**Hand-over after the visit: spiral drive for a vending machine maker**

They need a flat DC gear motor to turn the product spirals, one to each column, 50,000 a year. The present drives are too bulky and come back broken.

- **Output:** 24 V DC, 7.5 rpm free, 3 N m rated, 6 N m peak at stall. It runs both ways and takes 100 N across the middle of the shaft's flat.
- **Duty:** 50 turns a day for seven years. Spirals jam, and a jam must not break it.
- **Motor:** they stock a 6,000 rpm brushed motor of the 775 frame and want it used here. It is 42 mm across, 44.5 over its flux ring, and 66 long plus 8 for two 4.8 x 0.5 tags. It weighs about 350 g and has two M4 face threads 29 apart. Its maker will alter the front pilot and shaft end. Their controller can limit the current.
- **Front panel:** four M5 screws on a 40 mm square, the lower pair level with the shaft, entering 5 to 6 mm. The shaft is 8 mm, with a flat 16 long and 7.3 across, and its tip stands 21 mm beyond the mounting face.
- **Rear bracket,** used on some machines: four M5, 35 wide by 25 high, centred on the shaft and reached from behind.
- **Room:** 70 mm wide, 26 below the shaft axis, 85 above it, 110 behind the front mounting face.
- **Mass:** 700 g at most, since eight hang on each pull-out shelf.
- **Shipping and fitting:** machines travel assembled. Allow 250 N pushed on the shaft's end, or down on the motor 45 mm behind its face.
- **Surroundings:** indoors, with crumbs and dust, never washed. IP30, with the grease kept in.
- **Later:** other speeds should come in the same housing.
- **Price:** they will pay about €13 delivered, motor included.

## Design

## Where the motor can go

The rear bracket and the shelf settle the layout. The bracket's screws lie 21.5 mm from the shaft axis (√(17.5² + 12.5²)). The motor is 74 mm long with its tags.

| Option | At the brief's limits | Verdict |
|---|---|---|
| Motor in line with the shaft, planetary gears | Its 22.25 radius covers the bracket's screws | Out |
| Motor upright above the bracket, worm gear | 12.5 + 74 = 86.5 above the shaft; 85 allowed | Out |
| Motor lying across | 74 wide; 70 allowed | Out |
| Motor parallel to the shaft and above it, spur gears | Fits | Chosen |

I put the motor 52.5 mm above the output. Its flux ring then starts 30.25 mm above the shaft, clear of the bracket. Straight teeth give no end thrust in either direction.

## 800:1 in a 16 mm case

The ratio is 6,000 / 7.5 = 800. Four equal steps of 5.3, with a 14-tooth last pinion, need a last wheel of 74 teeth at module 0.75, which is 57 mm across. Its 28.5 mm radius breaks the 26 mm limit below the shaft.

I take five meshes: 12:37, 12:44, 13:53, 12:55 and 14:53, or 799.7:1. The modules are 0.5 for the first three, then 0.6 and 0.75. The pinions are shifted outward by 0.25 to 0.3 module against undercut.

The centre distances add up to 88.2 mm. In a straight line, the motor would reach 110 mm above the shaft. The train therefore zigzags, with its wheels on two levels: wheels 1, 3 and the output gear near the base, wheels 2 and 4 near the cover.

## Torque, and the stall it must survive

The motor gives 24 / 628 = 0.038 N m per ampere. At 60% gear efficiency, 3 N m needs 3 / (800 × 0.6 × 0.038) = 0.16 A. With about 0.15 A of free current, that makes 0.3 A.

This motor could break the teeth, so the controller must limit it. At 0.35 A a drive of 60% efficiency would stall at only 5 N m, so I set the limit to 0.4 A. Near standstill the motor's own drag takes only 0.07 A, so at 60% a stalled output sees 0.33 × 0.038 × 800 × 0.6 = 6 N m. At 70% it sees 7, and teeth and pins must bear that. Once samples are measured, the limit comes down to what gives 6.

At 7 N m the last mesh carries 7 / 0.0199 = 352 N. With a form factor of 0.3, the root stress is 352 / (4.5 × 0.75 × 0.3) = 348 MPa. That rules out moulded plastic and calls for hardened steel, which breaks at about 800 MPa when sintered.

## Pins in soft aluminium

The intermediate gears turn on fixed, hardened pins, pressed into the base and steadied by the cover. The first three are 3 mm thick and grip over 4.9 mm, in seats drilled through to the motor's face. The fourth bears the last mesh, so it is 4 mm thick and grips over 6.8 mm of depth. If both its meshes push the same way and the cover gives no help, it bends at (375 × 2.85 + 138 × 7.55) / 6.28 = 336 MPa, and loads the aluminium edge to (4 × 513 / 6.8 + 6 × 2,111 / 6.8²) / 4 = 144 MPa. The aluminium yields at about 160. In the fourth pin's place, one of the thinner pins would go beyond that.

The third pin sets the grip of the thinner ones. It takes 138 + 43 = 181 N, which bends it with 138 × 7.55 + 43 × 3 = 1,171 N mm. Gripping over 3 mm, it would load the edge to about 340 MPa. Over 4.9 mm that is (4 × 181 / 4.9 + 6 × 1,171 / 4.9²) / 3 = 147 MPa.

The cover's seats are 0.07 mm larger than the pins, so four pins and two dowels do not fight each other. One dowel enters a round hole. The other enters a slot that points at the first.

## Output shaft: 100 N on an overhang

The load acts 19.4 mm in front of the front bush's centre, and the bushes' centres are 19.3 mm apart. The front bush takes 200 N from it, plus up to 160 N from the gear at 7 N m. Over 7.2 mm of plain bore that is 360 / (8 × 7.2) = 6.3 MPa, at only 3 mm/s. Oil-filled bronze bears about 10 MPa when turning, so the price aim rules out ball bearings.

In that bush the shaft bends at 1,940 / 49.6 = 39 MPa, and 7 N m twists it at 7,000 / 99.2 = 71 MPa, little for hardened steel. A push on its end goes through a 12 mm shoulder to the rear bush's flange. In front of the gear, a spacer ring carries thrust past the fourth wheel, which comes within 8.4 mm of the axis. A washer chosen by thickness sets the 0.3 mm end play.

## Pieces and processes at 50,000 a year

| Piece | Material | Process, and what it asks |
|---|---|---|
| Base, cover | Aluminium A380 | Die cast: 1.8 mm general wall, ribs, 1.5 to 5° draft. Joint faces, seats and threads are machined |
| Motor pinion, pinions 1 to 3 | 16MnCr5 | Turned, hobbed, hardened, bore ground. Stubs stay below the tooth roots |
| Wheels 1 to 3 | Sintered steel | Pressed to shape, left soft, pushed onto knurled stubs |
| Fourth gear | Sintered steel | Wheel and pinion in one, hardened, ground |
| Output gear | Sintered steel | Flat plate, hardened, bore ground |
| Output shaft | 16MnCr5 | Cold headed, knurled, flat milled, hardened, ground |
| Spacer ring | Sintered steel | Pressed, blackened |
| Collars (3) | Brass C360 | Turned from bar |

Zinc would flow into thinner walls, but about 125 g of aluminium castings would become some 310 g and take the product to about 785 g. Sintering serves the price aim by making the wheels' teeth without cutting. The small pinions have only 0.95 to 1.5 mm of wall under their teeth, thin for powder to fill evenly, so they are hobbed.

Pins, dowels, flanged bushes, washer and screws are standard bought parts. The motor is ordered with a 15 mm pilot and a 3.17 mm nose. A 12-tooth pinion has a 5.05 mm root circle, so a plain 5 mm shaft would leave it no wall.

## Wiring, assembly and service

The motor's two tags are the only connection. Reversing the supply reverses the output.

1. Press the rear bush and four pins into the base, the pinion onto the motor, wheels 1 to 3 onto their pinions and the output gear onto its shaft.
2. Fit the motor and drive its two M4 screws from inside.
3. Drop in two collars, gears 1 and 3 and the output shaft with its gear. Add gears 2 and 4, then the third collar, spacer and washer. Grease.
4. Lower on the cover, with its bush and dowels pressed in. Tighten six M3 screws.

Changing the motor means opening the gearbox. I accept that, since the stock motor's threads are in its front face and its screws can only be driven from inside.

## Check against the brief

| Target | Verdict |
|---|---|
| 7.5 rpm free, both ways | Met: 7.5 rpm |
| 3 N m rated | Met by calculation for torque, at about 0.3 A of the 0.4 A allowed. The last teeth then carry 348 × 3 / 7 = 149 MPa, and the life test must show that they endure it |
| 6 N m peak | Met by calculation at 60% efficiency, which is to be tested on samples: the limit is 6 / (800 × 0.6 × 0.038) + 0.07 = 0.4 A. A drive of 70% then gives 0.33 × 0.038 × 800 × 0.7 = 7 N m, which loads the last teeth to 348 MPa of about 800 and the pins' seats to 147 MPa of about 160. **The seats' strength is not shown:** a drive of 80% would give 8 N m and load the fourth pin's seat to 144 × 8 / 7 = 165 MPa. If samples come near that, the limit must come down |
| 100 N on the flat | Met: 6.3 MPa of about 10 in the front bush, peak torque included |
| 50 turns a day, seven years | To be tested: 128,000 turns, or about 280 hours at free speed. The motor's maker must confirm the brushes for that, and the soft wheels' wear is to be measured |
| Survives jams | **Missed for a dead stop.** A stall against soft packs is held by the current limit. At full speed the rotor stores about 2 J, which no current limit absorbs, and it can break the last mesh. Before release, the first wheel must therefore be made to slip on its pinion, at a torque that still gives 6 N m at the output but is worked out and tested to spare the last mesh. The model that follows has no such slip, and its spring will cost height and money |
| Stock motor | Met, with altered pilot and shaft |
| Front and rear mounting, shaft | Met: all M5 holes are blind, with 6.7 mm of full thread; tip 21 mm out |
| 70 wide; 26 below, 85 above, 110 behind | Met: 60; 23.5, 74.75, 100 |
| 700 g | About 600 g estimated; to be weighed |
| 250 N on shaft or motor | To be tested, with transport shocks. The rear flange sees 5 MPa and the worse motor screw about 370 N, or 370 / 8.8 = 42 MPa, both low for bronze and steel; the casting round the motor, 2 mm thick under the screw heads, is still to be calculated before release |
| IP30, grease kept in | To be tested: machined joint, no seals |
| Other speeds in the same housing | Met by calculation for one: a first mesh of 16:33 has the same 49 teeth as 12:37, so it fits the same pins, and gives 6,000 / (799.7 × 12 / 37 × 33 / 16) = 11.2 rpm. For 6 N m its limit is 6 / (535 × 0.6 × 0.038) + 0.07 = 0.56 A. **Missed for the rest:** six spare pin seats are cast in, but those trains are not yet worked out, and must be before the dies are cut |
| €13 | Not costed: the pieces, the altered motor and the slip need quotes first. Cast housing, sintered wheels, headed shaft and bronze bushes serve it |

The train resists being turned from the output but does not lock.

design.py (build123d, millimetres) builds the pieces and their assembly, and ends with product, the parts list, where each made piece names the folder of its shop programs. Its other words: bodies: what moves as one, the first standing still; joins: how the copies of a body hold; joints: a tree, each at 0 in the pose drawn; couples: gears, screws, belts and cables; cables: drawn only; order: each copy with the way it comes from, and how far; show: about six seconds of the product at work; stands: false if it is held, hung or bolted down; mounted: what a wall, door or bench holds; yearly: how many are made in a year; spec: the ratings, loads, sizes and flows of such a product; drives: what moves each axis; tools: tool points with their payload; tolerances: datums, sizes and fits that matter, by piece. Part 1 of 2:

FILE: design.py
"""Flat DC gear motor: a 24 V brushed motor on a five-mesh spur gearbox, 800:1, in a die-cast case of 95 x 60 x 16."""

from collections import namedtuple
from functools import cache
from math import acos, atan2, copysign, cos, degrees, dist, pi, prod, radians, sin, tan

from build123d import *


# Pieces are drawn in the case's frame: X across, Y up from the square end, Z from the joint face toward the output.

# Gear train
Gear = namedtuple("Gear", "module teeth shift width")
PRESSURE_ANGLE = 20
THINNING = 0.08  # backlash taken off each tooth, in modules
MOTOR_PINION = Gear(0.5, 12, 0.3, 4)
WHEEL_1, PINION_1 = Gear(0.5, 37, -0.3, 3), Gear(0.5, 12, 0.3, 5)
WHEEL_2 = Gear(0.5, 44, -0.3, 2.5)
PINION_2 = Gear(0.5, 13, 0.3, 5.3)
WHEEL_3, PINION_3 = Gear(0.5, 53, -0.3, 3), Gear(0.6, 12, 0.3, 5)
WHEEL_4 = Gear(0.6, 55, -0.3, 3.5)
PINION_4 = Gear(0.75, 14, 0.25, 5.5)
OUTPUT_GEAR = Gear(0.75, 53, 0, 4.5)
MESHES = [(MOTOR_PINION, WHEEL_1), (PINION_1, WHEEL_2), (PINION_2, WHEEL_3), (PINION_3, WHEEL_4), (PINION_4, OUTPUT_GEAR)]
RATIOS = [wheel.teeth / pinion.teeth for pinion, wheel in MESHES]
CENTRES = [pinion.module * ((pinion.teeth + wheel.teeth) / 2 + pinion.shift + wheel.shift) for pinion, wheel in MESHES]
STUB_1, STUB_2, STUB_3 = 4.8, 5.3, 5.8  # wheel bores, on knurled stubs that lie under the pinions' roots
STUB_2_PROUD = 0.3
HUB_4, HUB_4_PROUD = 8, 0.2  # thrust hub of the fourth gear
GEAR_SEAT = 9  # bore of the output gear

# Fits, on the diameter
# A stub's blank is smaller than its wheel's bore: only the knurl's hard crests stand over, and cut their own grooves without bursting the hub.
# The output shaft's knurl is ground on its crests after hardening, together with the journals.
STUB_GRIP, SEAT_GRIP = 0.05, 0.04  # crests over the bore, in the soft wheels and in the tempered output gear
STUB_BAND = [-0.025, 0.035]  # limits of the stubs' crests, which are hardened and not ground
KNURL_UNDER = 0.03  # a stub's blank under the bore; knurls are drawn plain at their crests
STUB_CLOSURE = 0.03  # added to the pinions' bores, which close by up to 0.026 under their wheels
PINION_GRIP = 0.016  # ground H6 bore on the motor's h5 nose: much more would crack the hardened rim
PRESS = 0.02  # pins and dowels in reamed aluminium
SLIP = 0.02  # one dowel locates the cover, in a reamed hole
SLOT_SLIP, SLOT_FLOAT = 0.04, 0.3  # the other only clocks it, in a milled slot that takes up the error in their pitch
PIN_SLIP = 0.07  # the gear pins enter the cover freely, and lean on it under peak load
RUNNING = 0.04
LEAD_IN, SMALL_LEAD, THREAD_LEAD = 0.3, 0.2, 0.2
PUNCH_LAND = 0.15  # flat at the foot of a sintered chamfer


def towards(point, length, angle):
    return point[0] + length * cos(radians(angle)), point[1] + length * sin(radians(angle))


def bearing(start, end):
    return degrees(atan2(end[1] - start[1], end[0] - start[0]))


def apex(start, reach, end, rest):
    """The point that lies reach from start and rest from end, left of the line between them."""
    span = dist(start, end)
    return towards(start, reach, bearing(start, end) + degrees(acos((reach**2 + span**2 - rest**2) / (2 * reach * span))))


def both_sides(*points):
    return [(side * x, y) for x, y in points for side in (1, -1)]


# Axes
MOTOR_AT, OUTPUT_AT = (0, 76), (0, 23.5)
PIN_1_ANGLE, PIN_3_ANGLE, PIN_4_ANGLE = 32, 35, 116
PIN_1 = towards(MOTOR_AT, CENTRES[0], PIN_1_ANGLE)
PIN_4 = towards(OUTPUT_AT, CENTRES[4], PIN_4_ANGLE)
PIN_3 = towards(PIN_4, CENTRES[3], PIN_3_ANGLE)
PIN_2 = apex(PIN_1, CENTRES[1], PIN_3, CENTRES[2])
AXES = [MOTOR_AT, PIN_1, PIN_2, PIN_3, PIN_4, OUTPUT_AT]
THIN_PINS = [PIN_1, PIN_2, PIN_3]
THIN_PIN, THICK_PIN, PIN_TIP = 3, 4, 7.5
THIN_LENGTH, THICK_LENGTH = 18, 20  # the thick pin bears the last mesh, and stands deeper in the base
THIN_FOOT, THICK_FOOT = PIN_TIP - THIN_LENGTH, PIN_TIP - THICK_LENGTH
PINION_BORE = THIN_PIN + RUNNING + STUB_CLOSURE
# Seats for the pins of other ratios
SPARE_A, SPARE_B, SPARE_C, SPARE_D, SPARE_E = (11.5, 73), (-13.3, 72), (-12.8, 66), (-6.2, 65.5), (-5.8, 58)
THIN_SPARES = [SPARE_A, SPARE_B, SPARE_C, SPARE_D, SPARE_E]
THICK_SPARE = (-PIN_4[0], PIN_4[1])
LINKED_SEATS = [(SPARE_A, PIN_2), (SPARE_B, SPARE_C), (SPARE_C, SPARE_D)]
SPARE_DEPTH = 3

# Case: each half's levels are distances from the joint face
WIDTH, HEIGHT, ARCH_R, CORNER_R = 60, 95, 65, 1.5
HALF, WALL = 8, 1.8
FLOOR = HALF - WALL
RIB_TOP, RIB_WIDTH = 5.4, 2
RECESS_FLOOR = 7.6
BASE_PAD = 5
COVER_PAD = 4.5
THIN_BOSS, THICK_BOSS, PAD_MARGIN = 7.5, 9, 0.9
THICK_BOSS_TOP = 14.5  # behind the base
WHEEL_ROOM = 0.6
OUTER_DRAFT, BOSS_DRAFT, INNER_DRAFT, LOW_DRAFT = 1.5, 2, 3, 5
CAST_R = 0.8  # inside corners
ROOM_R, WEB_R, ROOT_R = 1.5, 0.7, 0.5
EDGE_R = 0.4
SCREW_X, SCREW_ROWS = 26, (4, 30.5, 85.5)
CASE_SCREWS = both_sides(*[(SCREW_X, y) for y in SCREW_ROWS])
LUG_R = 4
CASE_THREAD, CASE_PITCH, CASE_CLEAR, CASE_SCREW_LENGTH = 3, 0.5, 3.4, 12  # ISO 7045 M3, length
CASE_HEAD, CASE_HEAD_HEIGHT, CROSS = 5.6, 2.4, 3
HEAD_RECESS, HEAD_DEPTH = 6, 2.5
DOWEL_X, DOWEL, DOWEL_LENGTH = 21, 4, 8  # ISO 2338, length
DOWELS = [(DOWEL_X, SCREW_ROWS[0]), (-DOWEL_X, SCREW_ROWS[2])]
DOWEL_LINE = bearing(*DOWELS)
REAM_STOCK, PILOT_PAST = 0.2, 0.5  # the drill runs ahead of the reamer
THIN_SEAT_DEPTH, THICK_SEAT_DEPTH = (-BASE_PAD - foot - SMALL_LEAD for foot in (THIN_FOOT, THICK_FOOT))  # the pin's chamfer stops on the drilled step
PIN_ROOM = 0.5  # past each pin's tip, for the tolerance of its length
COVER_SEAT_DEPTH = PIN_TIP + PIN_ROOM - COVER_PAD
DOWEL_SEAT_DEPTH, DOWEL_HOLE_DEPTH = DOWEL_LENGTH / 2 - LEAD_IN, DOWEL_LENGTH / 2 + LEAD_IN  # in the cover and in the base
BOSS, BOSS_TOP, MOUNT_PITCH = 10, 15, 40
MOUNT_THREAD, MOUNT_LEAD, MOUNT_CORE = 5, 0.8, 4.2  # ISO metric M5
MOUNT_FULL_THREAD = 6.7  # for screws that enter 5 to 6
MOUNT_TAP_DEPTH = MOUNT_FULL_THREAD + 2 * MOUNT_LEAD  # with the 2 pitches of a bottoming tap's lead
MOUNT_HOLE_DEPTH = MOUNT_TAP_DEPTH + 1.5 * MOUNT_LEAD
MOUNT_BACKING, MOUNT_CAP = 8.5, 4.6  # the cover's bosses go on inside to this level, which keeps their holes blind
FRONT_MOUNTS = both_sides(*[(MOUNT_PITCH / 2, OUTPUT_AT[1] + rise) for rise in (0, MOUNT_PITCH)])
REAR_SPAN, REAR_PITCH = 35, 25
REAR_BOSS_TOP = 16.5  # tall enough for blind threads above a plain floor
REAR_MOUNTS = both_sides(*[(REAR_SPAN / 2, OUTPUT_AT[1] + side * REAR_PITCH / 2) for side in (1, -1)])
OUTPUT_BOSS = 16
HUB, FLANGE_ROOM = 20, 16.5
PANEL_TOP, PANEL_END, PANEL_R = 9.5, SCREW_ROWS[2], 5
MOTOR_PAD_WIDTH, MOTOR_PAD_START, MOTOR_PAD_TOP = 39, 53, 9.5
MOTOR_SEAT, MOTOR_SEAT_D, MOTOR_RING = 11, 36, 18.5  # seat's outline
MOTOR_BORE, RECESS_WIDTH = 15, 36
WINDOW = [(-9.5, 69.5), (-5.5, 69.5), (-9.5, 74)]
LOW_RIB_ANGLE, SIDE_RIB_ANGLE = 20, 30
MOTOR_HEAD_RECESS, MOTOR_HEAD_SEAT, MOTOR_CLEAR = 8.2, 9, 4.5
MOTOR_SCREW_BOSS = 11

# Output shaft and what it carries
SHAFT, SHAFT_UNDER = 8, 0.035  # ground to within 0.005 of this: it runs with 0.03 to 0.055 in the bushes
SHAFT_TIP, FLAT_LENGTH, ACROSS_FLAT, FLAT_ANGLE = 36, 16, 7.3, 73
GEAR_BACK = -4.7
GEAR_FRONT = GEAR_BACK + OUTPUT_GEAR.width
SHOULDER, SHOULDER_WIDTH, SHOULDER_R, SEAT_LEAD = 12, 2, 0.5, 1  # the shoulder's ground back runs on the rear bush's flange
SPACER, SPACER_BORE, SPACER_LENGTH = 12, 8.1, 3.5
WASHER, WASHER_BORE, WASHER_THICK = 14, 8.1, 1  # DIN 988 8 x 14 x 1
END_PLAY = 0.3  # set to 0.1 ... 0.4 by the thickness of the washer
BUSH, BUSH_LENGTH, FLANGE, FLANGE_THICK = 12, 8, 16, 2  # ISO 2795 flanged bush 8 x 12 x 8
BUSH_GRIP, BUSH_CHAMFER = 0.03, 0.5  # it is pressed in on a sizing mandrel, which leaves its bore at 8 H7, as drawn
REAR_THRUST = GEAR_BACK - SHOULDER_WIDTH
FRONT_THRUST = GEAR_FRONT + SPACER_LENGTH + WASHER_THICK + END_PLAY
REAR_BUSH_SEAT, FRONT_BUSH_SEAT = REAR_THRUST - FLANGE_THICK, FRONT_THRUST + FLANGE_THICK
SHAFT_END = REAR_THRUST - BUSH_LENGTH
COLLAR, COLLAR_BORE, COLLAR_LENGTH = 5, 3.1, 1.2

# Motor: a 775 can, ordered with a 15 pilot and a stepped shaft, its nose ground to h5, in place of the usual 17.5 and plain 5. Its front face is Z = 0, and its body lies below.
CAN, CAN_LENGTH, CAN_EDGE = 42, 66, 1.5
FLUX_RING, FLUX_START, FLUX_LENGTH = 44.5, 5.5, 38
FLUX_SLIT = 1
PILOT, PILOT_HEIGHT, PILOT_EDGE = MOTOR_BORE - RUNNING, 3.5, 0.5
MOTOR_HOLE_PITCH, MOTOR_ANGLE = 29, -50
MOTOR_THREAD, MOTOR_PITCH, MOTOR_THREAD_DEPTH, MOTOR_SCREW_LENGTH = 4, 0.7, 4, 6  # ISO 7380 M4, length
MOTOR_HEAD, MOTOR_HEAD_HEIGHT, MOTOR_KEY = 7.6, 2.2, 2.5
MOTOR_SCREWS = [towards(MOTOR_AT, side * MOTOR_HOLE_PITCH / 2, MOTOR_ANGLE) for side in (1, -1)]
ROTOR_SHAFT, ROTOR_STEP, ROTOR_NOSE, ROTOR_TIP = 5, 6.5, 3.17, 11.5
TAG_WIDTH, TAG_THICK, TAG_LENGTH, TAG_R = 4.8, 0.5, 8, 17  # 4.8 x 0.5 quick-connect tags
CAN_WALL, ROTOR_BUSH, ROTOR_BUSH_LENGTH, ROTOR_PLAY = 1.3, 12, 5, 0.2
MAGNET_THICK, MAGNET_ARC, MAGNET_LENGTH, AIR_GAP = 5, 130, 36, 0.5
SLOTS, STACK_START, STACK_LENGTH, STACK_CORE, POLE_NECK, POLE_SHOE, SLOT_MOUTH = 5, 13, 30, 10, 3.5, 1.8, 2.2
END_TURN, COIL_WIDTH, COIL_START, COIL_DEPTH, ROTOR_SLEEVE = 4, 9, 6.5, 5, 7
COMMUTATOR, COMMUTATOR_START, COMMUTATOR_LENGTH, BAR_THICK, BAR_ARC = 11, 50, 10, 1, 68
BRUSH_WIDTH, BRUSH_HEIGHT, BRUSH_LENGTH, BRUSH_START, LEAF = 4, 5, 5, 53.5, 0.3
CARRIER_THICK, TAG_SLEEVE = 2, 1.2
CAPACITOR, CAPACITOR_THICK, CAPACITOR_R, WIRE = 5, 2.5, 15, 0.4
CARRIER_TOP = CAN_WALL + CARRIER_THICK - CAN_LENGTH
FRONT_BUSH_AT = PILOT_HEIGHT - CAN_WALL - ROTOR_BUSH_LENGTH
REAR_BUSH_AT = CAN_WALL - CAN_LENGTH - PILOT_HEIGHT
CAN_BORE = CAN - 2 * CAN_WALL
STACK = CAN_BORE - 2 * (MAGNET_THICK + AIR_GAP)

# Ratings
VOLTS, MOTOR_RPM, RATED_NM, PEAK_NM, RADIAL_N = 24, 6000, 3, 6, 100
HAND_N = 250  # a hand's full force
EFFICIENCY, DRAG_AMPS = 0.6, 0.07  # the train at its weakest, and what the motor's brushes and bushes take near stall
NM_PER_AMP = VOLTS / (MOTOR_RPM * pi / 30) * prod(RATIOS) * EFFICIENCY
AMP_LIMIT = round(PEAK_NM / NM_PER_AMP + DRAG_AMPS, 2)  # the host's current limit, which still gives the peak at a stall; a train of 70% then gives 7 N m
OUTPUT_SPEED = MOTOR_RPM / prod(RATIOS) * 6  # degrees a second

BOTTOM = (Align.CENTER, Align.CENTER, Align.MIN)
TOP = (Align.CENTER, Align.CENTER, Align.MAX)


def level(z):
    return Plane.XY.offset(z)


def tip_radius(gear):
    return gear.module * (gear.teeth / 2 + 1 + gear.shift)


def root_radius(gear):
    return gear.module * (gear.teeth / 2 - 1.25 + gear.shift)


@cache
def toothed(gear):
    """The outline of an involute spur gear with round roots, one tooth on +X."""
    alpha, step = radians(PRESSURE_ANGLE), 360 / gear.teeth
    base, tip, root = gear.module * gear.teeth / 2 * cos(alpha), tip_radius(gear), root_radius(gear)
    start = max(base, root + 0.25 * gear.module)

    def half_tooth(r):
        rolled = acos(base / r)
        return degrees((pi / 2 + 2 * gear.shift * tan(alpha) - THINNING) / gear.teeth + tan(alpha) - alpha - tan(rolled) + rolled)

    radii = [start + (tip - start) * (k / 4) ** 1.5 for k in range(5)]
    rising, falling = ([towards((0, 0), r, side * half_tooth(r)) for r in radii] for side in (-1, 1))
    with BuildLine() as tooth:
        Spline(rising)
        ThreePointArc(rising[-1], (tip, 0), falling[-1])
        Spline(falling[::-1])
        ThreePointArc(falling[0], towards((0, 0), root, step / 2), towards((0, 0), start, step - half_tooth(start)))
    with BuildSketch() as outline:
        add([edge.rotate(Axis.Z, k * step) for k in range(gear.teeth) for edge in tooth.edges()])
        make_face()
    return outline.sketch


def drafted(outline, start, end, angle, edge=0, true_at=None):
    """The outline, extruded from level start to level end. It narrows by the angle, keeps its size at start or at true_at, and its far edge is rounded."""
    way = Vector(0, 0, end - start).normalized()
    neutral = Plane((0, 0, start if true_at is None else true_at), z_dir=way)
    solids = []
    for face in outline.faces():
        with BuildPart() as body:
            extrude(face.moved(Location((0, 0, start))), amount=abs(end - start), dir=way)
            draft([f for f in body.faces() if abs(f.normal_at().Z) < 0.5], neutral, angle)
            if edge:
                fillet(body.edges().group_by(Axis((0, 0, 0), way))[-1], edge)
        solids.append(body.solid())
    return Part(solids)


def bars(pairs, width):
    """Round-ended bars from point to point."""
    with BuildSketch() as plan:
        for start, end in pairs:
            SlotCenterPoint(((start[0] + end[0]) / 2, (start[1] + end[1]) / 2), end, width)
    return plan.sketch


def discs(points, diameter):
    with BuildSketch() as plan:
        with Locations(*points):
            Circle(diameter / 2)
    return plan.sketch


def arched(inset=0):
    """The case's outline, inset from its outside."""
    with BuildSketch() as plan:
        with Locations((0, inset)):
            Rectangle(WIDTH - 2 * inset, HEIGHT, align=(Align.CENTER, Align.MIN))
        with Locations((0, HEIGHT - ARCH_R)):
            Circle(ARCH_R - inset, mode=Mode.INTERSECT)
    return plan.sketch


def case_outline():
    with BuildSketch() as plan:
        add(arched())
        fillet(plan.vertices(), CORNER_R)
    return plan.sketch


def corners(plan):
    """The vertices at which an outline has a kink."""
    ends = [(edge.position_at(t), edge.tangent_at(t)) for edge in plan.edges() for t in (0, 1)]
    found = []
    for vertex in plan.vertices():
        first, second = (way for at, way in ends if dist(at, vertex) < 1e-4)
        if abs(first.dot(second)) < 0.9999:
            found.append(vertex)
    return found


@cache
def gear_room():
    """The inside of both halves at the joint face: eased round three wheels, less the lugs of screws and dowels."""
    with BuildSketch() as plan:
        add(arched(WALL))
        for at, wheel in ((PIN_1, WHEEL_1), (PIN_2, WHEEL_2), (PIN_4, WHEEL_4)):
            add(discs([at], 2 * (tip_radius(wheel) + WHEEL_ROOM)))
        for x, y in CASE_SCREWS + DOWELS:
            outward = copysign(LUG_R, x)
            if y == SCREW_ROWS[1]:
                add(bars([((x, y), (x + outward, y))], 2 * LUG_R), mode=Mode.SUBTRACT)
            else:
                with Locations((x + 2 * outward, y + 2 * copysign(LUG_R, y - SCREW_ROWS[1]))):
                    RectangleRounded(6 * LUG_R, 6 * LUG_R, LUG_R, mode=Mode.SUBTRACT)
        fillet(corners(plan), ROOM_R)
    return plan.sketch


def web_plan(nodes, spokes):
    """Pin bosses, output hub and the ribs between them and the walls."""
    ribs = [(PIN_4, THICK_SPARE), (PIN_3, THICK_SPARE), (SPARE_E, PIN_4), (SPARE_E, PIN_3)]
    ribs += [(MOTOR_AT, end) for end in spokes]
    ribs += [(OUTPUT_AT, end) for end in [(0, PIN_4[1]), (0, WALL), *both_sides((SCREW_X, SCREW_ROWS[0]))]]
    for at in (PIN_4, THICK_SPARE):
        lug, wall = copysign(SCREW_X, at[0]), copysign(WIDTH / 2 - WALL, at[0])
        ribs += [(at, (lug, SCREW_ROWS[1])), (at, (wall, at[1] + abs(wall - at[0]) * tan(radians(SIDE_RIB_ANGLE))))]
    with BuildSketch() as plan:
        add(bars(ribs, RIB_WIDTH))
        add(bars(LINKED_SEATS, THIN_BOSS))
        add(bars([(SPARE_D, SPARE_E)], THIN_BOSS - RIB_WIDTH))
        add(discs([PIN_1, PIN_3, SPARE_E], THIN_BOSS))
        add(discs([PIN_4, THICK_SPARE], THICK_BOSS))
        add(discs([OUTPUT_AT], HUB))
        add(nodes)
        fillet(corners(plan), WEB_R)
    return plan.sketch


def ribbed_floor(web, floor, top):
    """A floor at that level, with the web standing on it on rounded roots."""
    with BuildPart() as ribbed:
        with BuildSketch(level(floor)):
            with Locations((0, HEIGHT / 2)):
                Rectangle(2 * WIDTH, 2 * HEIGHT)
        extrude(amount=copysign(WALL, floor))
        add(drafted(web, floor, top, INNER_DRAFT, 0, top))
        roots = ribbed.faces().filter_by_position(Axis.Z, floor - 0.01, floor + 0.01).filter_by(Plane.XY).edges()
        fillet([edge for edge in roots if edge.length < WIDTH], ROOT_R)
    return ribbed.part


def pad_plan():
    """The thrust pads round the pin seats."""
    with BuildSketch() as plan:
        add(bars(LINKED_SEATS, THIN_BOSS - 2 * PAD_MARGIN))
        add(discs([PIN_1, PIN_3, SPARE_E], THIN_BOSS - 2 * PAD_MARGIN))
        add(discs([PIN_4, THICK_SPARE], THICK_BOSS - 2 * PAD_MARGIN))
    return plan.sketch


def mouths(points, z, way):
    """Places for holes that open at level z, toward +Z or -Z."""
    return [Plane((x, y, z), x_dir=(1, 0, 0), z_dir=(0, 0, way)) for x, y in points]


def blind_seat(diameter, pilot, depth, past=PILOT_PAST):
    """A reamed hole below Z = 0, with its lead-in and the drilled end, which is blind unless it runs far past."""
    with BuildPart() as seat:
        Cone(diameter / 2, diameter / 2 + LEAD_IN, LEAD_IN, align=TOP)
        Cylinder(diameter / 2, depth, align=TOP)
        Cylinder(pilot / 2, depth + past, align=TOP)
    return seat.part


def dowel_slot():
    """A blind slot below Z = 0, along the line of the dowels, with its lead-in."""
    with BuildPart() as slot:
        with BuildSketch():
            SlotCenterToCenter(SLOT_FLOAT, DOWEL + SLOT_SLIP, DOWEL_LINE)
        extrude(amount=-DOWEL_HOLE_DEPTH)
        with BuildSketch():
            SlotCenterToCenter(SLOT_FLOAT, DOWEL + SLOT_SLIP + 2 * LEAD_IN, DOWEL_LINE)
        extrude(amount=-LEAD_IN, taper=45)
    return slot.part


def mount_hole():
    """A blind M5 hole below Z = 0."""
    with BuildPart() as hole:
        Cone(MOUNT_THREAD / 2, MOUNT_THREAD / 2 + THREAD_LEAD, THREAD_LEAD, align=TOP)
        Cylinder(MOUNT_THREAD / 2, MOUNT_TAP_DEPTH, align=TOP)
        Cylinder(MOUNT_CORE / 2, MOUNT_HOLE_DEPTH, align=TOP)
    return hole.part


@cache
def base_casting():
    """The base before its holes are cut."""
    with BuildSketch() as motor_pad:
        with Locations((0, MOTOR_PAD_START)):
            RectangleRounded(MOTOR_PAD_WIDTH, HEIGHT, WALL, align=(Align.CENTER, Align.MIN))
        add(arched(), mode=Mode.INTERSECT)
    with BuildSketch() as motor_seat:
        add(discs([MOTOR_AT], MOTOR_SEAT_D))
        add(bars([(PIN_2, PIN_3)], THIN_BOSS))
        add(discs(MOTOR_SCREWS[1:], MOTOR_SCREW_BOSS))
        fillet(corners(motor_seat), ROOM_R)
    with BuildSketch() as recess:
        with Locations((0, MOTOR_PAD_START + WALL)):
            Rectangle(RECESS_WIDTH, HEIGHT, align=(Align.CENTER, Align.MIN))
        add(gear_room(), mode=Mode.INTERSECT)
        add(bars([(PIN_3, towards(PIN_3, MOTOR_SEAT_D, LOW_RIB_ANGLE))], RIB_WIDTH), mode=Mode.SUBTRACT)
        with Locations((SPARE_C[0], (SPARE_B[1] + SPARE_C[1]) / 2)):
            Rectangle(BOSS, BOSS, align=(Align.MAX, Align.CENTER), mode=Mode.SUBTRACT)
        fillet(corners(recess), ROOM_R)
    with BuildSketch() as ring:
        add(discs([MOTOR_AT], MOTOR_RING))
        add(bars([(MOTOR_AT, SPARE_B), (MOTOR_AT, SPARE_C)], THIN_BOSS - RIB_WIDTH))
    with BuildSketch() as window:
        with BuildLine():
            Polyline(WINDOW, close=True)
        make_face()
        fillet(window.vertices(), WEB_R)
    web = web_plan(ring.sketch, [PIN_3])
    with BuildPart() as base:
        add(drafted(case_outline(), 0, -HALF, OUTER_DRAFT))
        add(drafted(motor_pad.sketch, 0, -MOTOR_PAD_TOP, OUTER_DRAFT))
        add(drafted(motor_seat.sketch, -HALF, -MOTOR_SEAT, LOW_DRAFT))
        add(drafted(discs([PIN_4, THICK_SPARE], THICK_BOSS), -HALF, -THICK_BOSS_TOP, LOW_DRAFT, EDGE_R))
        add(drafted(discs([OUTPUT_AT], HUB), -HALF, -MOTOR_SEAT, LOW_DRAFT, EDGE_R))
        add(drafted(discs([OUTPUT_AT], OUTPUT_BOSS), -HALF, -BOSS_TOP, BOSS_DRAFT, EDGE_R, -BOSS_TOP))
        add(drafted(discs(REAR_MOUNTS, BOSS), -HALF, -REAR_BOSS_TOP, BOSS_DRAFT, EDGE_R, -REAR_BOSS_TOP))
        fillet([edge for edge in base.edges().filter_by(GeomType.CIRCLE) if edge.is_closed and edge.is_interior], ROOT_R)
        add(drafted(gear_room(), 0, -FLOOR, INNER_DRAFT, CAST_R) - ribbed_floor(web, -FLOOR, -RIB_TOP), mode=Mode.SUBTRACT)
        add(drafted(recess.sketch, 0, -RECESS_FLOOR, INNER_DRAFT, ROOT_R) - ribbed_floor(web, -RECESS_FLOOR, -RIB_TOP), mode=Mode.SUBTRACT)
        add(drafted(window.sketch, -RIB_TOP, -RECESS_FLOOR, INNER_DRAFT, ROOT_R), mode=Mode.SUBTRACT)
        add(drafted(pad_plan(), -RIB_TOP, -BASE_PAD, LOW_DRAFT))
        add(drafted(discs(THIN_SPARES, THIN_PIN), -BASE_PAD, -BASE_PAD - SPARE_DEPTH, INNER_DRAFT), mode=Mode.SUBTRACT)
        add(drafted(discs([THICK_SPARE], THICK_PIN), -BASE_PAD, THICK_FOOT, INNER_DRAFT), mode=Mode.SUBTRACT)
        add(drafted(discs(MOTOR_SCREWS, MOTOR_HEAD_RECESS), -BASE_PAD, -MOTOR_HEAD_SEAT, INNER_DRAFT, 0, -RECESS_FLOOR), mode=Mode.SUBTRACT)
    return base.part


@cache
def cover_casting():
    """The cover before its holes are cut."""
    side, foot = MOUNT_PITCH / 2, OUTPUT_AT[1]
    with BuildSketch() as panel:
        with BuildLine():
            Polyline((-side, PANEL_END), (-side, foot - BOSS / 2), (0, foot - OUTPUT_BOSS / 2), (side, foot - BOSS / 2), (side, PANEL_END), close=True)
        make_face()
        fillet(panel.vertices().group_by(Axis.Y)[-1], PANEL_R)
    with BuildSketch() as recess:
        with Locations((0, foot)):
            RectangleRounded(MOUNT_PITCH - 2 * WALL, PANEL_END - WALL - foot, PANEL_R - WALL, align=(Align.CENTER, Align.MIN))
        add(discs(FRONT_MOUNTS, BOSS), mode=Mode.SUBTRACT)
        add(bars([(at, (copysign(side, at[0]), at[1])) for at in (SPARE_B, SPARE_C)], THIN_BOSS), mode=Mode.SUBTRACT)
        fillet(corners(recess), ROOM_R)
    web = web_plan(discs([MOTOR_AT], THIN_BOSS) + discs(FRONT_MOUNTS, MOUNT_BACKING), [PIN_1, PIN_3, SPARE_A, SPARE_B])
    with BuildPart() as cover:
        add(drafted(case_outline(), 0, HALF, OUTER_DRAFT, EDGE_R))
        add(drafted(panel.sketch, HALF, PANEL_TOP, LOW_DRAFT))
        add(drafted(discs(FRONT_MOUNTS, BOSS), HALF, BOSS_TOP, BOSS_DRAFT, EDGE_R, BOSS_TOP))
        add(drafted(discs([OUTPUT_AT], OUTPUT_BOSS), HALF, BOSS_TOP, BOSS_DRAFT, EDGE_R, BOSS_TOP))
        # The inside answers the base's
        add(drafted(gear_room(), 0, FLOOR, INNER_DRAFT, CAST_R) - ribbed_floor(web, FLOOR, RIB_TOP), mode=Mode.SUBTRACT)
        add(drafted(recess.sketch, RIB_TOP, RECESS_FLOOR, LOW_DRAFT, ROOT_R) - ribbed_floor(web, RECESS_FLOOR, RIB_TOP), mode=Mode.SUBTRACT)
        add(drafted(pad_plan(), RIB_TOP, COVER_PAD, LOW_DRAFT))
        add(drafted(discs(FRONT_MOUNTS, MOUNT_BACKING - 2 * PAD_MARGIN), RIB_TOP, MOUNT_CAP, LOW_DRAFT))
        add(drafted(discs(THIN_SPARES, THIN_PIN), COVER_PAD, COVER_PAD + SPARE_DEPTH, INNER_DRAFT), mode=Mode.SUBTRACT)
        add(drafted(discs([THICK_SPARE], THICK_PIN), COVER_PAD, COVER_PAD + SPARE_DEPTH, INNER_DRAFT), mode=Mode.SUBTRACT)
    return cover.part


def make_base():
    with BuildPart() as base:
        add(base_casting())
        with Locations(*mouths(THIN_PINS, -BASE_PAD, 1)):
            add(blind_seat(THIN_PIN - PRESS, THIN_PIN - REAM_STOCK, THIN_SEAT_DEPTH, HALF), mode=Mode.SUBTRACT)  # drilled through to the motor's face
        with Locations(*mouths([PIN_4], -BASE_PAD, 1)):
            add(blind_seat(THICK_PIN - PRESS, THICK_PIN - REAM_STOCK, THICK_SEAT_DEPTH), mode=Mode.SUBTRACT)
        with Locations(*mouths(DOWELS[:1], 0, 1)):
            add(blind_seat(DOWEL + SLIP, DOWEL - REAM_STOCK, DOWEL_HOLE_DEPTH), mode=Mode.SUBTRACT)
        with Locations(*mouths(DOWELS[1:], 0, 1)):
            add(dowel_slot(), mode=Mode.SUBTRACT)
        with Locations(*mouths(CASE_SCREWS, 0, 1)):
            CounterSinkHole(CASE_THREAD / 2, CASE_THREAD / 2 + THREAD_LEAD, HALF, 90)
        with Locations(*mouths([OUTPUT_AT], REAR_BUSH_SEAT, 1)):
            Cylinder(FLANGE_ROOM / 2, HALF, align=BOTTOM, mode=Mode.SUBTRACT)
            CounterSinkHole(BUSH / 2, BUSH / 2 + LEAD_IN, HALF, 90)
        with Locations(*mouths([MOTOR_AT], -MOTOR_SEAT, -1)):
            CounterSinkHole(MOTOR_BORE / 2, MOTOR_BORE / 2 + LEAD_IN, HALF, 90)
        with Locations(*mouths(MOTOR_SCREWS, -MOTOR_SEAT, -1)):
            Hole(MOTOR_CLEAR / 2, MOTOR_SEAT - MOTOR_HEAD_SEAT)
        with Locations(*mouths(REAR_MOUNTS, -REAR_BOSS_TOP, -1)):
            add(mount_hole(), mode=Mode.SUBTRACT)
    return base.part


def make_cover():
    with BuildPart() as cover:
        add(cover_casting())
        with Locations(*mouths(THIN_PINS, COVER_PAD, -1)):
            add(blind_seat(THIN_PIN + PIN_SLIP, THIN_PIN - REAM_STOCK, COVER_SEAT_DEPTH), mode=Mode.SUBTRACT)
        with Locations(*mouths([PIN_4], COVER_PAD, -1)):
            add(blind_seat(THICK_PIN + PIN_SLIP, THICK_PIN - REAM_STOCK, COVER_SEAT_DEPTH), mode=Mode.SUBTRACT)
        with Locations(*mouths(DOWELS, 0, -1)):
            add(blind_seat(DOWEL - PRESS, DOWEL - REAM_STOCK, DOWEL_SEAT_DEPTH), mode=Mode.SUBTRACT)
        with Locations(*mouths([OUTPUT_AT], FRONT_BUSH_SEAT, -1)):
            Cylinder(FLANGE_ROOM / 2, HALF, align=BOTTOM, mode=Mode.SUBTRACT)
            CounterSinkHole(BUSH / 2, BUSH / 2 + LEAD_IN, BOSS_TOP, 90)
        with Locations(*mouths(CASE_SCREWS, HALF, 1)):
            CounterBoreHole(CASE_CLEAR / 2, HEAD_RECESS / 2, HEAD_DEPTH, HALF)
        with Locations(*mouths(FRONT_MOUNTS, BOSS_TOP, 1)):
            add(mount_hole(), mode=Mode.SUBTRACT)
    return cover.part


def pinion(gear, bore, stub=0, stub_length=0):
    """A hobbed pinion standing on Z = 0, with the knurled stub for its wheel below."""
    with BuildPart() as part:
        extrude(toothed(gear), amount=gear.width)
        if stub:
            Cylinder((stub + STUB_GRIP) / 2, stub_length, align=TOP)
            chamfer(part.edges().group_by(Axis.Z)[0], SMALL_LEAD)
        with Locations(*mouths([(0, 0)], gear.width, 1), *mouths([(0, 0)], -stub_length, -1)):
            CounterSinkHole(bore / 2, bore / 2 + SMALL_LEAD, gear.width + stub_length, 90)
    return part.part


def wheel(gear, bore):
    """A sintered wheel standing on Z = 0, with a lead-in at both ends of its bore."""
    with BuildPart() as part:
        extrude(toothed(gear), amount=gear.width)
        Hole(bore / 2)
        with Locations(*mouths([(0, 0)], gear.width, 1), *mouths([(0, 0)], 0, -1)):
            Cone(bore / 2 + PUNCH_LAND, bore / 2 + PUNCH_LAND + SMALL_LEAD, SMALL_LEAD, align=TOP, mode=Mode.SUBTRACT)
    return part.part


def make_motor_pinion():
    return pinion(MOTOR_PINION, ROTOR_NOSE - PINION_GRIP)


def make_pinion_1():
    return pinion(PINION_1, PINION_BORE, STUB_1, WHEEL_1.width)


def make_pinion_2():
    return pinion(PINION_2, PINION_BORE, STUB_2, WHEEL_2.width + STUB_2_PROUD)


def make_pinion_3():
    return pinion(PINION_3, PINION_BORE, STUB_3, WHEEL_3.width)


def make_wheel_1():
    return wheel(WHEEL_1, STUB_1)


def make_wheel_2():
    return wheel(WHEEL_2, STUB_2)


def make_wheel_3():
    return wheel(WHEEL_3, STUB_3)


def make_gear_4():
    """Wheel and pinion in one: the wheel stands on Z = 0, the pinion lies below."""
    bore, top = THICK_PIN + RUNNING, WHEEL_4.width + HUB_4_PROUD
    with BuildPart() as gear:
        extrude(toothed(WHEEL_4), amount=WHEEL_4.width)
        extrude(toothed(PINION_4), amount=-PINION_4.width)
        with Locations((0, 0, WHEEL_4.width)):
            Cone(HUB_4 / 2, HUB_4 / 2 - HUB_4_PROUD / 2, HUB_4_PROUD, align=BOTTOM)
        Hole(bore / 2)
        with Locations(*mouths([(0, 0)], top, 1), *mouths([(0, 0)], -PINION_4.width, -1)):
            Cone(bore / 2 + PUNCH_LAND, bore / 2 + PUNCH_LAND + SMALL_LEAD, SMALL_LEAD, align=TOP, mode=Mode.SUBTRACT)
    return gear.part


def make_output_gear():
    return wheel(OUTPUT_GEAR, GEAR_SEAT)


def make_output_shaft():
    journal, seat = (SHAFT - SHAFT_UNDER) / 2, (GEAR_SEAT + SEAT_GRIP) / 2
    with BuildPart() as shaft:
        with BuildSketch(Plane.XZ) as section:
            with BuildLine():
                Polyline(
                    (0, SHAFT_END), (journal - LEAD_IN, SHAFT_END), (journal, SHAFT_END + LEAD_IN), (journal, REAR_THRUST),
                    (SHOULDER / 2, REAR_THRUST), (SHOULDER / 2, GEAR_BACK), (seat, GEAR_BACK),
                    (seat, GEAR_FRONT - SEAT_LEAD), (journal, GEAR_FRONT),  # knurled seat
                    (journal, SHAFT_TIP - LEAD_IN), (journal - LEAD_IN, SHAFT_TIP), (0, SHAFT_TIP), close=True)
            make_face()
            fillet(section.vertices().sort_by_distance((journal, REAR_THRUST))[0], SHOULDER_R)
        revolve(axis=Axis.Z)
        with Locations((ACROSS_FLAT - journal, 0, SHAFT_TIP)):
            Box(SHAFT, SHAFT, FLAT_LENGTH, align=(Align.MIN, Align.CENTER, Align.MAX), mode=Mode.SUBTRACT)
    return shaft.part


def landed(x, z, across, up):
    """The corner that a punch's chamfer, with its land, takes off a ring's section."""
    with BuildSketch() as corner:
        with BuildLine():
            Polyline((x, z), (x + across * (PUNCH_LAND + SMALL_LEAD), z), (x + across * PUNCH_LAND, z + up * SMALL_LEAD), (x, z + up * SMALL_LEAD), close=True)
        make_face()
    return corner.sketch


def make_spacer():
    with BuildPart() as spacer:
        with BuildSketch(Plane.XZ):
            with Locations((SPACER_BORE / 2, 0)):
                Rectangle((SPACER - SPACER_BORE) / 2, SPACER_LENGTH, align=Align.MIN)
            for z, up in ((0, 1), (SPACER_LENGTH, -1)):
                add(landed(SPACER_BORE / 2, z, 1, up), mode=Mode.SUBTRACT)
                add(landed(SPACER / 2, z, -1, up), mode=Mode.SUBTRACT)
        revolve(axis=Axis.Z)
    return spacer.part


def make_bush():
    """Its thrust face lies on Z = 0."""
    with BuildPart() as bush:
        Cylinder(FLANGE / 2, FLANGE_THICK, align=BOTTOM)
        Cylinder((BUSH + BUSH_GRIP) / 2, BUSH_LENGTH, align=BOTTOM)
        Hole(SHAFT / 2)
        chamfer(bush.edges().group_by(Axis.Z)[-1], LEAD_IN)
        chamfer(bush.edges().group_by(Axis.Z)[0].sort_by(SortBy.RADIUS)[0], BUSH_CHAMFER)
    return bush.part


def make_collar():
    with BuildPart() as collar:
        Cylinder(COLLAR / 2, COLLAR_LENGTH, align=BOTTOM)
        Hole(COLLAR_BORE / 2)
        chamfer(collar.edges().group_by(Axis.Z)[-1], SMALL_LEAD)
    return collar.part


def make_washer():
    with BuildPart() as washer:
        Cylinder(WASHER / 2, WASHER_THICK, align=BOTTOM)
        Hole(WASHER_BORE / 2)
    return washer.part


def dowel_pin(diameter, length):
    with BuildPart() as pin:
        Cylinder(diameter / 2, length, align=BOTTOM)
        chamfer(pin.edges().filter_by(GeomType.CIRCLE), diameter / 10)
    return pin.part


def make_thin_pin():
    return dowel_pin(THIN_PIN, THIN_LENGTH)


def make_thick_pin():
    return dowel_pin(THICK_PIN, THICK_LENGTH)


def make_dowel():
    return dowel_pin(DOWEL, DOWEL_LENGTH)


def make_case_screw():
    with BuildPart() as screw:
        Cylinder(CASE_HEAD / 2, CASE_HEAD_HEIGHT, align=BOTTOM)
        fillet(screw.edges().group_by(Axis.Z)[-1], CASE_HEAD_HEIGHT / 2)
        Cylinder(CASE_THREAD / 2, CASE_SCREW_LENGTH, align=TOP)
        chamfer(screw.edges().group_by(Axis.Z)[0], LEAD_IN)
        with BuildSketch(level(CASE_HEAD_HEIGHT)) as cross:
            Rectangle(CROSS, CROSS / 4)
            Rectangle(CROSS / 4, CROSS)
        extrude(amount=-CROSS / 2, mode=Mode.SUBTRACT)
    return screw.part


def make_motor_screw():
    with BuildPart() as screw:
        with BuildSketch(Plane.XZ):
            with BuildLine():
                rim, crown = (MOTOR_HEAD / 2, LEAD_IN), (MOTOR_THREAD / 2 - LEAD_IN, MOTOR_HEAD_HEIGHT)
                Polyline(crown, (0, MOTOR_HEAD_HEIGHT), (0, -MOTOR_SCREW_LENGTH), (MOTOR_THREAD / 2 - LEAD_IN, -MOTOR_SCREW_LENGTH),
                         (MOTOR_THREAD / 2, LEAD_IN - MOTOR_SCREW_LENGTH), (MOTOR_THREAD / 2, 0), (MOTOR_HEAD / 2, 0), rim)
                RadiusArc(crown, rim, MOTOR_THREAD)
            make_face()
        revolve(axis=Axis.Z)
        with BuildSketch(level(MOTOR_HEAD_HEIGHT)):
            RegularPolygon(MOTOR_KEY / 2, 6, major_radius=False)
        extrude(amount=-MOTOR_KEY / 2, mode=Mode.SUBTRACT)
    return screw.part


# The motor is bought whole. These are its parts, without insulation, magnet clips and staking


def make_motor_can():
    holes = both_sides((MOTOR_HOLE_PITCH / 2, 0))
    with BuildPart() as can:
        Cylinder(CAN / 2, CAN_LENGTH, align=TOP)
        fillet(can.edges().group_by(Axis.Z)[-1], CAN_EDGE)
        Cylinder(PILOT / 2, PILOT_HEIGHT, align=BOTTOM)
        fillet(can.edges().group_by(Axis.Z)[-1], PILOT_EDGE)
        with Locations((0, 0, -CAN_WALL)):
            Cylinder(CAN_BORE / 2, CAN_LENGTH, align=TOP, mode=Mode.SUBTRACT)
        with Locations((0, 0, PILOT_HEIGHT - CAN_WALL)):
            Cylinder(ROTOR_BUSH / 2, ROTOR_BUSH_LENGTH, align=TOP, mode=Mode.SUBTRACT)
        Hole(ROTOR_SHAFT / 2 + SMALL_LEAD)
        with Locations(*holes):
            Cylinder(MOTOR_THREAD / 2 + CAN_WALL, MOTOR_THREAD_DEPTH, align=TOP)
            Hole(MOTOR_THREAD / 2, MOTOR_THREAD_DEPTH)
    return can.part


def make_flux_ring():
    with BuildPart() as ring:
        with BuildSketch(level(-FLUX_START)):
            Circle(FLUX_RING / 2)
            Circle(CAN / 2, mode=Mode.SUBTRACT)
            Rectangle(FLUX_SLIT, FLUX_RING, align=(Align.CENTER, Align.MAX), mode=Mode.SUBTRACT)
        extrude(amount=-FLUX_LENGTH)
    return ring.part


def make_magnet():
    with BuildPart() as magnet:
        with BuildSketch(Plane.XZ.rotated((0, 0, -MAGNET_ARC / 2))):
            with Locations((CAN_BORE / 2, -STACK_START - STACK_LENGTH / 2)):
                Rectangle(MAGNET_THICK, MAGNET_LENGTH, align=(Align.MAX, Align.CENTER))
        revolve(axis=Axis.Z, revolution_arc=MAGNET_ARC)
    return magnet.part


def make_rotor_bush():
    with BuildPart() as bush:
        Cylinder(ROTOR_BUSH / 2, ROTOR_BUSH_LENGTH, align=BOTTOM)
        Hole((ROTOR_SHAFT + RUNNING) / 2)
    return bush.part


def make_end_plate():
    with BuildPart() as plate:
        with Locations((0, 0, -CAN_LENGTH)):
            Cylinder(CAN_BORE / 2, CAN_WALL, align=BOTTOM)
            Cylinder(PILOT / 2, PILOT_HEIGHT, align=TOP)
        fillet(plate.edges().group_by(Axis.Z)[0], PILOT_EDGE)
        with Locations((0, 0, REAR_BUSH_AT)):
            Cylinder(ROTOR_BUSH / 2, ROTOR_BUSH_LENGTH, align=BOTTOM, mode=Mode.SUBTRACT)
        Hole(ROTOR_SHAFT / 2 + SMALL_LEAD)
        with BuildSketch(level(-CAN_LENGTH)):
            with PolarLocations(TAG_R, 2):
                Rectangle(TAG_THICK + 2 * TAG_SLEEVE, TAG_WIDTH + 2 * TAG_SLEEVE)
        extrude(amount=CAN_WALL, mode=Mode.SUBTRACT)
    return plate.part


def make_brush_carrier():
    with BuildPart() as carrier:
        with BuildSketch(level(CAN_WALL - CAN_LENGTH)):
            Circle(CAN_BORE / 2)
            Circle(ROTOR_BUSH / 2, mode=Mode.SUBTRACT)
        extrude(amount=CARRIER_THICK)
        with BuildSketch(level(-CAN_LENGTH)):
            with PolarLocations(TAG_R, 2):
                Rectangle(TAG_THICK + 2 * TAG_SLEEVE, TAG_WIDTH + 2 * TAG_SLEEVE)
        extrude(amount=CAN_LENGTH - COMMUTATOR_START - COMMUTATOR_LENGTH)
        with BuildSketch(level(-CAN_LENGTH)):
            with PolarLocations(TAG_R, 2):
                Rectangle(TAG_THICK, TAG_WIDTH)
        extrude(amount=CAN_LENGTH, mode=Mode.SUBTRACT)
    return carrier.part


def make_terminal():
    """A tag, with the leaf arm that presses its brush on the commutator."""
    back = COMMUTATOR / 2 + BRUSH_LENGTH
    with BuildPart() as terminal:
        with BuildSketch(level(-BRUSH_START)):
            with Locations((TAG_R, 0)):
                Rectangle(TAG_THICK, TAG_WIDTH)
        extrude(amount=BRUSH_START - CAN_LENGTH - TAG_LENGTH)
        with BuildSketch(level(-BRUSH_START)):
            with BuildLine():
                Polyline((TAG_R, TAG_WIDTH / 2 - LEAF), (BRUSH_WIDTH, back), (-BRUSH_WIDTH, back), (-BRUSH_WIDTH, back + LEAF), (BRUSH_WIDTH, back + LEAF), (TAG_R, TAG_WIDTH / 2), close=True)
            make_face()
        extrude(amount=BRUSH_HEIGHT, dir=(0, 0, -1))
    return terminal.part


def make_brush():
    with BuildPart() as brush:
        with BuildSketch(level(-BRUSH_START)):
            Rectangle(BRUSH_WIDTH, COMMUTATOR / 2 + BRUSH_LENGTH, align=(Align.CENTER, Align.MIN))
            Circle(COMMUTATOR / 2, mode=Mode.SUBTRACT)
        extrude(amount=-BRUSH_HEIGHT)
    return brush.part


def make_rotor_shaft():
    with BuildPart() as shaft:
        with Locations((0, 0, ROTOR_STEP)):
            Cylinder(ROTOR_SHAFT / 2, ROTOR_STEP + CAN_LENGTH + PILOT_HEIGHT, align=TOP)
            chamfer(shaft.edges().filter_by(GeomType.CIRCLE), LEAD_IN)
            Cylinder(ROTOR_NOSE / 2, ROTOR_TIP - ROTOR_STEP, align=BOTTOM)
        chamfer(shaft.edges().group_by(Axis.Z)[-1], LEAD_IN)
        # Thrust sleeves against both bushes
        with Locations((0, 0, -STACK_START)):
            Cylinder(ROTOR_SLEEVE / 2, FRONT_BUSH_AT + STACK_START - ROTOR_PLAY / 2, align=BOTTOM)
        with Locations((0, 0, -COMMUTATOR_START - COMMUTATOR_LENGTH)):
            Cylinder(ROTOR_SLEEVE / 2, -COMMUTATOR_START - COMMUTATOR_LENGTH - REAR_BUSH_AT - ROTOR_BUSH_LENGTH - ROTOR_PLAY / 2, align=TOP)
    return shaft.part


def make_rotor_stack():
    with BuildPart() as stack:
        with BuildSketch(level(-STACK_START)):
            Circle(STACK / 2)
            Circle(STACK / 2 - POLE_SHOE, mode=Mode.SUBTRACT)
            with PolarLocations(STACK / 2, SLOTS, 180 / SLOTS):
                Rectangle(4 * POLE_SHOE, SLOT_MOUTH, mode=Mode.SUBTRACT)
            with PolarLocations(0, SLOTS):
                Rectangle((STACK - POLE_SHOE) / 2, POLE_NECK, align=(Align.MIN, Align.CENTER))
            Circle(STACK_CORE / 2)
            Circle(ROTOR_SHAFT / 2, mode=Mode.SUBTRACT)
        extrude(amount=-STACK_LENGTH)
    return stack.part


def make_rotor_coil():
    """Wound round the neck of the pole on +X."""
    with BuildPart() as coil:
        with BuildSketch(Plane.YZ.offset(COIL_START)):
            with Locations((0, -STACK_START - STACK_LENGTH / 2)):
                RectangleRounded(COIL_WIDTH, STACK_LENGTH + 2 * END_TURN, END_TURN)
                Rectangle(POLE_NECK, STACK_LENGTH, mode=Mode.SUBTRACT)
        extrude(amount=COIL_DEPTH)
    return coil.part


def make_commutator_hub():
    with BuildPart() as hub:
        with BuildSketch(level(-COMMUTATOR_START)):
            Circle(COMMUTATOR / 2 - BAR_THICK)
            Circle(ROTOR_SHAFT / 2, mode=Mode.SUBTRACT)
        extrude(amount=-COMMUTATOR_LENGTH)
    return hub.part


def make_commutator_bar():
    with BuildPart() as bar:
        with BuildSketch(Plane.XZ.rotated((0, 0, -BAR_ARC / 2))):
            with Locations((COMMUTATOR / 2, -COMMUTATOR_START)):
                Rectangle(BAR_THICK, COMMUTATOR_LENGTH, align=Align.MAX)
        revolve(axis=Axis.Z, revolution_arc=BAR_ARC)
    return bar.part


def make_capacitor():
    """100 nF across the brushes, against radio noise."""
    with BuildPart() as capacitor:
        with Locations((0, CAPACITOR_R, CARRIER_TOP)):
            Cylinder(CAPACITOR / 2, CAPACITOR_THICK, align=BOTTOM)
        fillet(capacitor.edges().filter_by(GeomType.CIRCLE), CAPACITOR_THICK / 4)
    return capacitor.part


# Places. The case stands on its square end, with the output toward -x.
CASE = Location(Plane((0, 0, 0), x_dir=(0, -1, 0), z_dir=(-1, 0, 0)))
FRONT, BACK = [-1, 0, 0], [1, 0, 0]
LOW_WHEEL = COLLAR_LENGTH - BASE_PAD


def place(at, z, angle=0, flipped=False):
    return CASE * Location((*at, z), (0, 0, angle)) * Location((0, 0, 0), (180 * flipped, 0, 0))


def point(at, z):
    return [round(v, 4) for v in place(at, z).position]


def gap_angle(mesh):
    """The angle at which a gap of the wheel points at the pinion that drives it."""
    return bearing(AXES[mesh + 1], AXES[mesh]) + 180 / MESHES[mesh][1].teeth


def wheel_at(mesh, z):
    return place(AXES[mesh + 1], z, gap_angle(mesh))


def pinion_at(mesh, z, flipped=False, wheel_turn=0):
    """A tooth points at the wheel that it drives, or has rolled on with that wheel's turn."""
    return place(AXES[mesh], z, bearing(AXES[mesh], AXES[mesh + 1]) - wheel_turn * RATIOS[mesh], flipped)


def motor_point(radius, angle, z):
    return point(towards(MOTOR_AT, radius, MOTOR_ANGLE + angle), z - MOTOR_SEAT)


def motor_way(angle):
    return point(towards((0, 0), 1, MOTOR_ANGLE + angle), 0)


def in_motor(angle=0, z=0):
    return place(MOTOR_AT, z - MOTOR_SEAT, MOTOR_ANGLE + angle)

if __name__ == "__main__":
    thin_pin, dowel, bush, collar = make_thin_pin(), make_dowel(), make_bush(), make_collar()
    case_screw, motor_screw = make_case_screw(), make_motor_screw()
    magnet, rotor_bush, terminal, brush = make_magnet(), make_rotor_bush(), make_terminal(), make_brush()
    coil, bar = make_rotor_coil(), make_commutator_bar()
    assembly = Compound(children=[
        CASE * make_base(),  # Base-1
        CASE * make_cover(),  # Cover-1
        *[place(at, THIN_FOOT) * thin_pin for at in THIN_PINS],  # Thin pin
        place(PIN_4, THICK_FOOT) * make_thick_pin(),  # Thick pin-1
        *[place(at, -DOWEL_LENGTH / 2) * dowel for at in DOWELS],  # Dowel
        place(OUTPUT_AT, REAR_THRUST, flipped=True) * bush,  # Bush-1
        place(OUTPUT_AT, FRONT_THRUST) * bush,  # Bush-2
        *[place(at, HALF - HEAD_DEPTH) * case_screw for at in CASE_SCREWS],  # Case screw
        *[place(at, -MOTOR_HEAD_SEAT) * motor_screw for at in MOTOR_SCREWS],  # Motor screw
        place(PIN_1, -BASE_PAD) * collar,  # Collar-1
        place(PIN_2, COVER_PAD, flipped=True) * collar,  # Collar-2
        place(PIN_3, -BASE_PAD) * collar,  # Collar-3
        pinion_at(0, ROTOR_STEP - MOTOR_SEAT) * make_motor_pinion(),  # Motor pinion-1
        wheel_at(0, LOW_WHEEL) * make_wheel_1(),  # First wheel-1
        pinion_at(1, LOW_WHEEL + WHEEL_1.width) * make_pinion_1(),  # First pinion-1
        wheel_at(1, PINION_2.width - BASE_PAD) * make_wheel_2(),  # Second wheel-1
        pinion_at(2, PINION_2.width - BASE_PAD, flipped=True) * make_pinion_2(),  # Second pinion-1
        wheel_at(2, LOW_WHEEL) * make_wheel_3(),  # Third wheel-1
        pinion_at(3, LOW_WHEEL + WHEEL_3.width, wheel_turn=bearing(PIN_4, OUTPUT_AT) - gap_angle(3)) * make_pinion_3(),  # Third pinion-1
        pinion_at(4, PINION_4.width - BASE_PAD) * make_gear_4(),  # Fourth gear-1
        wheel_at(4, GEAR_BACK) * make_output_gear(),  # Output gear-1
        place(OUTPUT_AT, 0, FLAT_ANGLE) * make_output_shaft(),  # Output shaft-1
        place(OUTPUT_AT, GEAR_FRONT) * make_spacer(),  # Spacer ring-1
        place(OUTPUT_AT, FRONT_THRUST - WASHER_THICK) * make_washer(),  # Thrust washer-1
        in_motor() * make_motor_can(),  # Motor can-1
        in_motor() * make_flux_ring(),  # Motor flux ring-1
        *[in_motor(angle) * magnet for angle in (90, 270)],  # Motor magnet
        *[in_motor(z=z) * rotor_bush for z in (FRONT_BUSH_AT, REAR_BUSH_AT)],  # Motor bush
        in_motor() * make_end_plate(),  # Motor end plate-1
        in_motor() * make_brush_carrier(),  # Motor brush carrier-1
        *[in_motor(angle) * terminal for angle in (0, 180)],  # Motor terminal
        *[in_motor(angle) * brush for angle in (0, 180)],  # Motor brush
        in_motor() * make_capacitor(),  # Motor capacitor-1
        in_motor() * make_rotor_shaft(),  # Motor shaft-1
        in_motor() * make_rotor_stack(),  # Motor rotor stack-1
        *[in_motor(k * 360 / SLOTS) * coil for k in range(SLOTS)],  # Motor coil
        in_motor() * make_commutator_hub(),  # Motor commutator hub-1
        *[in_motor((k + 0.5) * 360 / SLOTS) * bar for k in range(SLOTS)],  # Motor commutator bar
    ])


def copies(name, count):
    return [f"{name}-{k + 1}" for k in range(count)]


def made(folder, material, finish):
    return {"folder": folder, "material": material, "finish": finish}


def motor_part(material, finish, grams, **more):
    return {"bought": f"brushed DC motor, 775 frame, {VOLTS} V 25 W, {MOTOR_RPM} rpm", "material": material, "finish": finish, "grams": grams, **more}


STAGES = ["First", "Second", "Third"]
STATOR = ["Motor can-1", "Motor flux ring-1", *copies("Motor magnet", 2), *copies("Motor bush", 2), "Motor end plate-1", "Motor brush carrier-1", *copies("Motor terminal", 2), *copies("Motor brush", 2), "Motor capacitor-1"]
ROTOR = ["Motor shaft-1", "Motor rotor stack-1", *copies("Motor coil", SLOTS), "Motor commutator hub-1", *copies("Motor commutator bar", SLOTS)]
SHAFTS = ["rotor", "gear 1", "gear 2", "gear 3", "gear 4", "output"]
PINIONS = ["Motor pinion-1", *[f"{stage} pinion-1" for stage in STAGES], "Fourth gear-1"]
WHEELS = [*[f"{stage} wheel-1" for stage in STAGES], "Fourth gear-1", "Output gear-1"]

product = {
    "name": "Flat DC gear motor",
    "yearly": 50000,
    "pieces": {
        "Base": made("base", "aluminium A380", "aluminium"),
        "Cover": made("cover", "aluminium A380", "aluminium"),
        "Motor pinion": made("motor_pinion", "case-hardening steel 16MnCr5", "steel"),
        **{f"{stage} pinion": made(f"pinion_{k + 1}", "case-hardening steel 16MnCr5", "steel") for k, stage in enumerate(STAGES)},
        **{f"{stage} wheel": made(f"wheel_{k + 1}", "sintered steel", "steel") for k, stage in enumerate(STAGES)},
        "Fourth gear": made("gear_4", "sintered steel", "steel"),
        "Output gear": made("output_gear", "sintered steel", "steel"),
        "Output shaft": made("output_shaft", "case-hardening steel 16MnCr5", "steel"),
        "Spacer ring": made("spacer", "sintered steel", "blackened steel"),
        "Collar": made("collar", "brass C360", "brass"),
        "Thin pin": {"bought": f"ISO 8734 hardened and ground dowel pin {THIN_PIN} x {THIN_LENGTH}", "material": "bearing steel 100Cr6", "finish": "steel"},
        "Thick pin": {"bought": f"ISO 8734 hardened and ground dowel pin {THICK_PIN} x {THICK_LENGTH}", "material": "bearing steel 100Cr6", "finish": "steel"},
        "Bush": {"bought": f"ISO 2795 oil-impregnated sintered bronze flanged bush {SHAFT} x {BUSH} x {BUSH_LENGTH}", "material": "sintered bronze", "finish": "bronze"},
        "Dowel": {"bought": f"ISO2338 {DOWEL}x{DOWEL_LENGTH}"},
        "Thrust washer": {"bought": f"DIN 988 hardened shim washer {SHAFT} x {WASHER} x {WASHER_THICK}", "material": "spring steel", "finish": "steel"},
        # Both kinds of screw come with a thread-locking patch, which their names leave out
        "Case screw": {"bought": f"ISO7045 M{CASE_THREAD}x{CASE_SCREW_LENGTH}"},
        "Motor screw": {"bought": f"ISO7380 M{MOTOR_THREAD}x{MOTOR_SCREW_LENGTH}"},
        "Motor can": motor_part("steel DC01", "zinc steel", 99, threads=[
            {"male": False, "d": MOTOR_THREAD, "pitch": MOTOR_PITCH, "from": [x, y, 0], "to": [x, y, -MOTOR_THREAD_DEPTH]} for x, y in both_sides((MOTOR_HOLE_PITCH / 2, 0))]),
        "Motor flux ring": motor_part("steel DC01", "zinc steel", 50),
        "Motor magnet": motor_part("ferrite", "dark grey paint", 34),
        "Motor bush": motor_part("sintered bronze", "bronze", 3),
        "Motor end plate": motor_part("steel DC01", "zinc steel", 12),
        "Motor brush carrier": motor_part("PA6-GF30", "white plastic", 3),
        "Motor terminal": motor_part("phosphor bronze", "tin", 0.6),
        "Motor brush": motor_part("carbon", "black paint", 0.3),
        "Motor shaft": motor_part("hardened shaft steel", "steel", 14),
        "Motor rotor stack": motor_part("electrical steel M400-50A", "steel", 75),
        "Motor coil": motor_part("copper", "copper", 5),
        "Motor commutator hub": motor_part("bakelite", "black plastic", 0.6),
        "Motor commutator bar": motor_part("copper", "copper", 0.5),
        "Motor capacitor": motor_part("ceramic", "orange paint", 0.2),
    },
    # Collars, thrust washer and spacer ring are loose and captive: the ring is counted with the output, the others with the case
    "bodies": {
        "case": ["Base-1", "Cover-1", *STATOR],
        "rotor": [*ROTOR, PINIONS[0]],
        **{SHAFTS[k]: [WHEELS[k - 1], PINIONS[k]] for k in (1, 2, 3)},
        "gear 4": ["Fourth gear-1"],
        "output": ["Output shaft-1", "Output gear-1", "Spacer ring-1"],
    },
    "joins": [
        *[[pin, "Base-1", "press"] for pin in [*copies("Thin pin", 3), "Thick pin-1", "Bush-1"]],
        *[[pin, "Cover-1", "press"] for pin in [*copies("Dowel", 2), "Bush-2"]],
        ["Motor pinion-1", "Motor shaft-1", "press"],
        *[[f"{stage} wheel-1", f"{stage} pinion-1", "press"] for stage in STAGES],  # on the knurl
        ["Output gear-1", "Output shaft-1", "press"],  # on the knurl
    ],
    "tolerances": {
        f"{stage} pinion": {"features": [{"at": [(stub + STUB_GRIP) / 2, 0, -gear.width / 2], "size": STUB_BAND}]}
        for stage, stub, gear in zip(STAGES, (STUB_1, STUB_2, STUB_3), (WHEEL_1, WHEEL_2, WHEEL_3))
    },
    # All six axes turn without end, both ways
    "joints": [{"name": name, "type": "hinge", "on": "case", "moves": name, "at": point(at, 0), "axis": FRONT} for name, at in zip(SHAFTS, AXES)][::-1],
    "couples": [{"follows": SHAFTS[k], "drive": SHAFTS[k + 1], "ratio": -RATIOS[k], "between": [PINIONS[k], WHEELS[k]]} for k in range(5)][::-1],
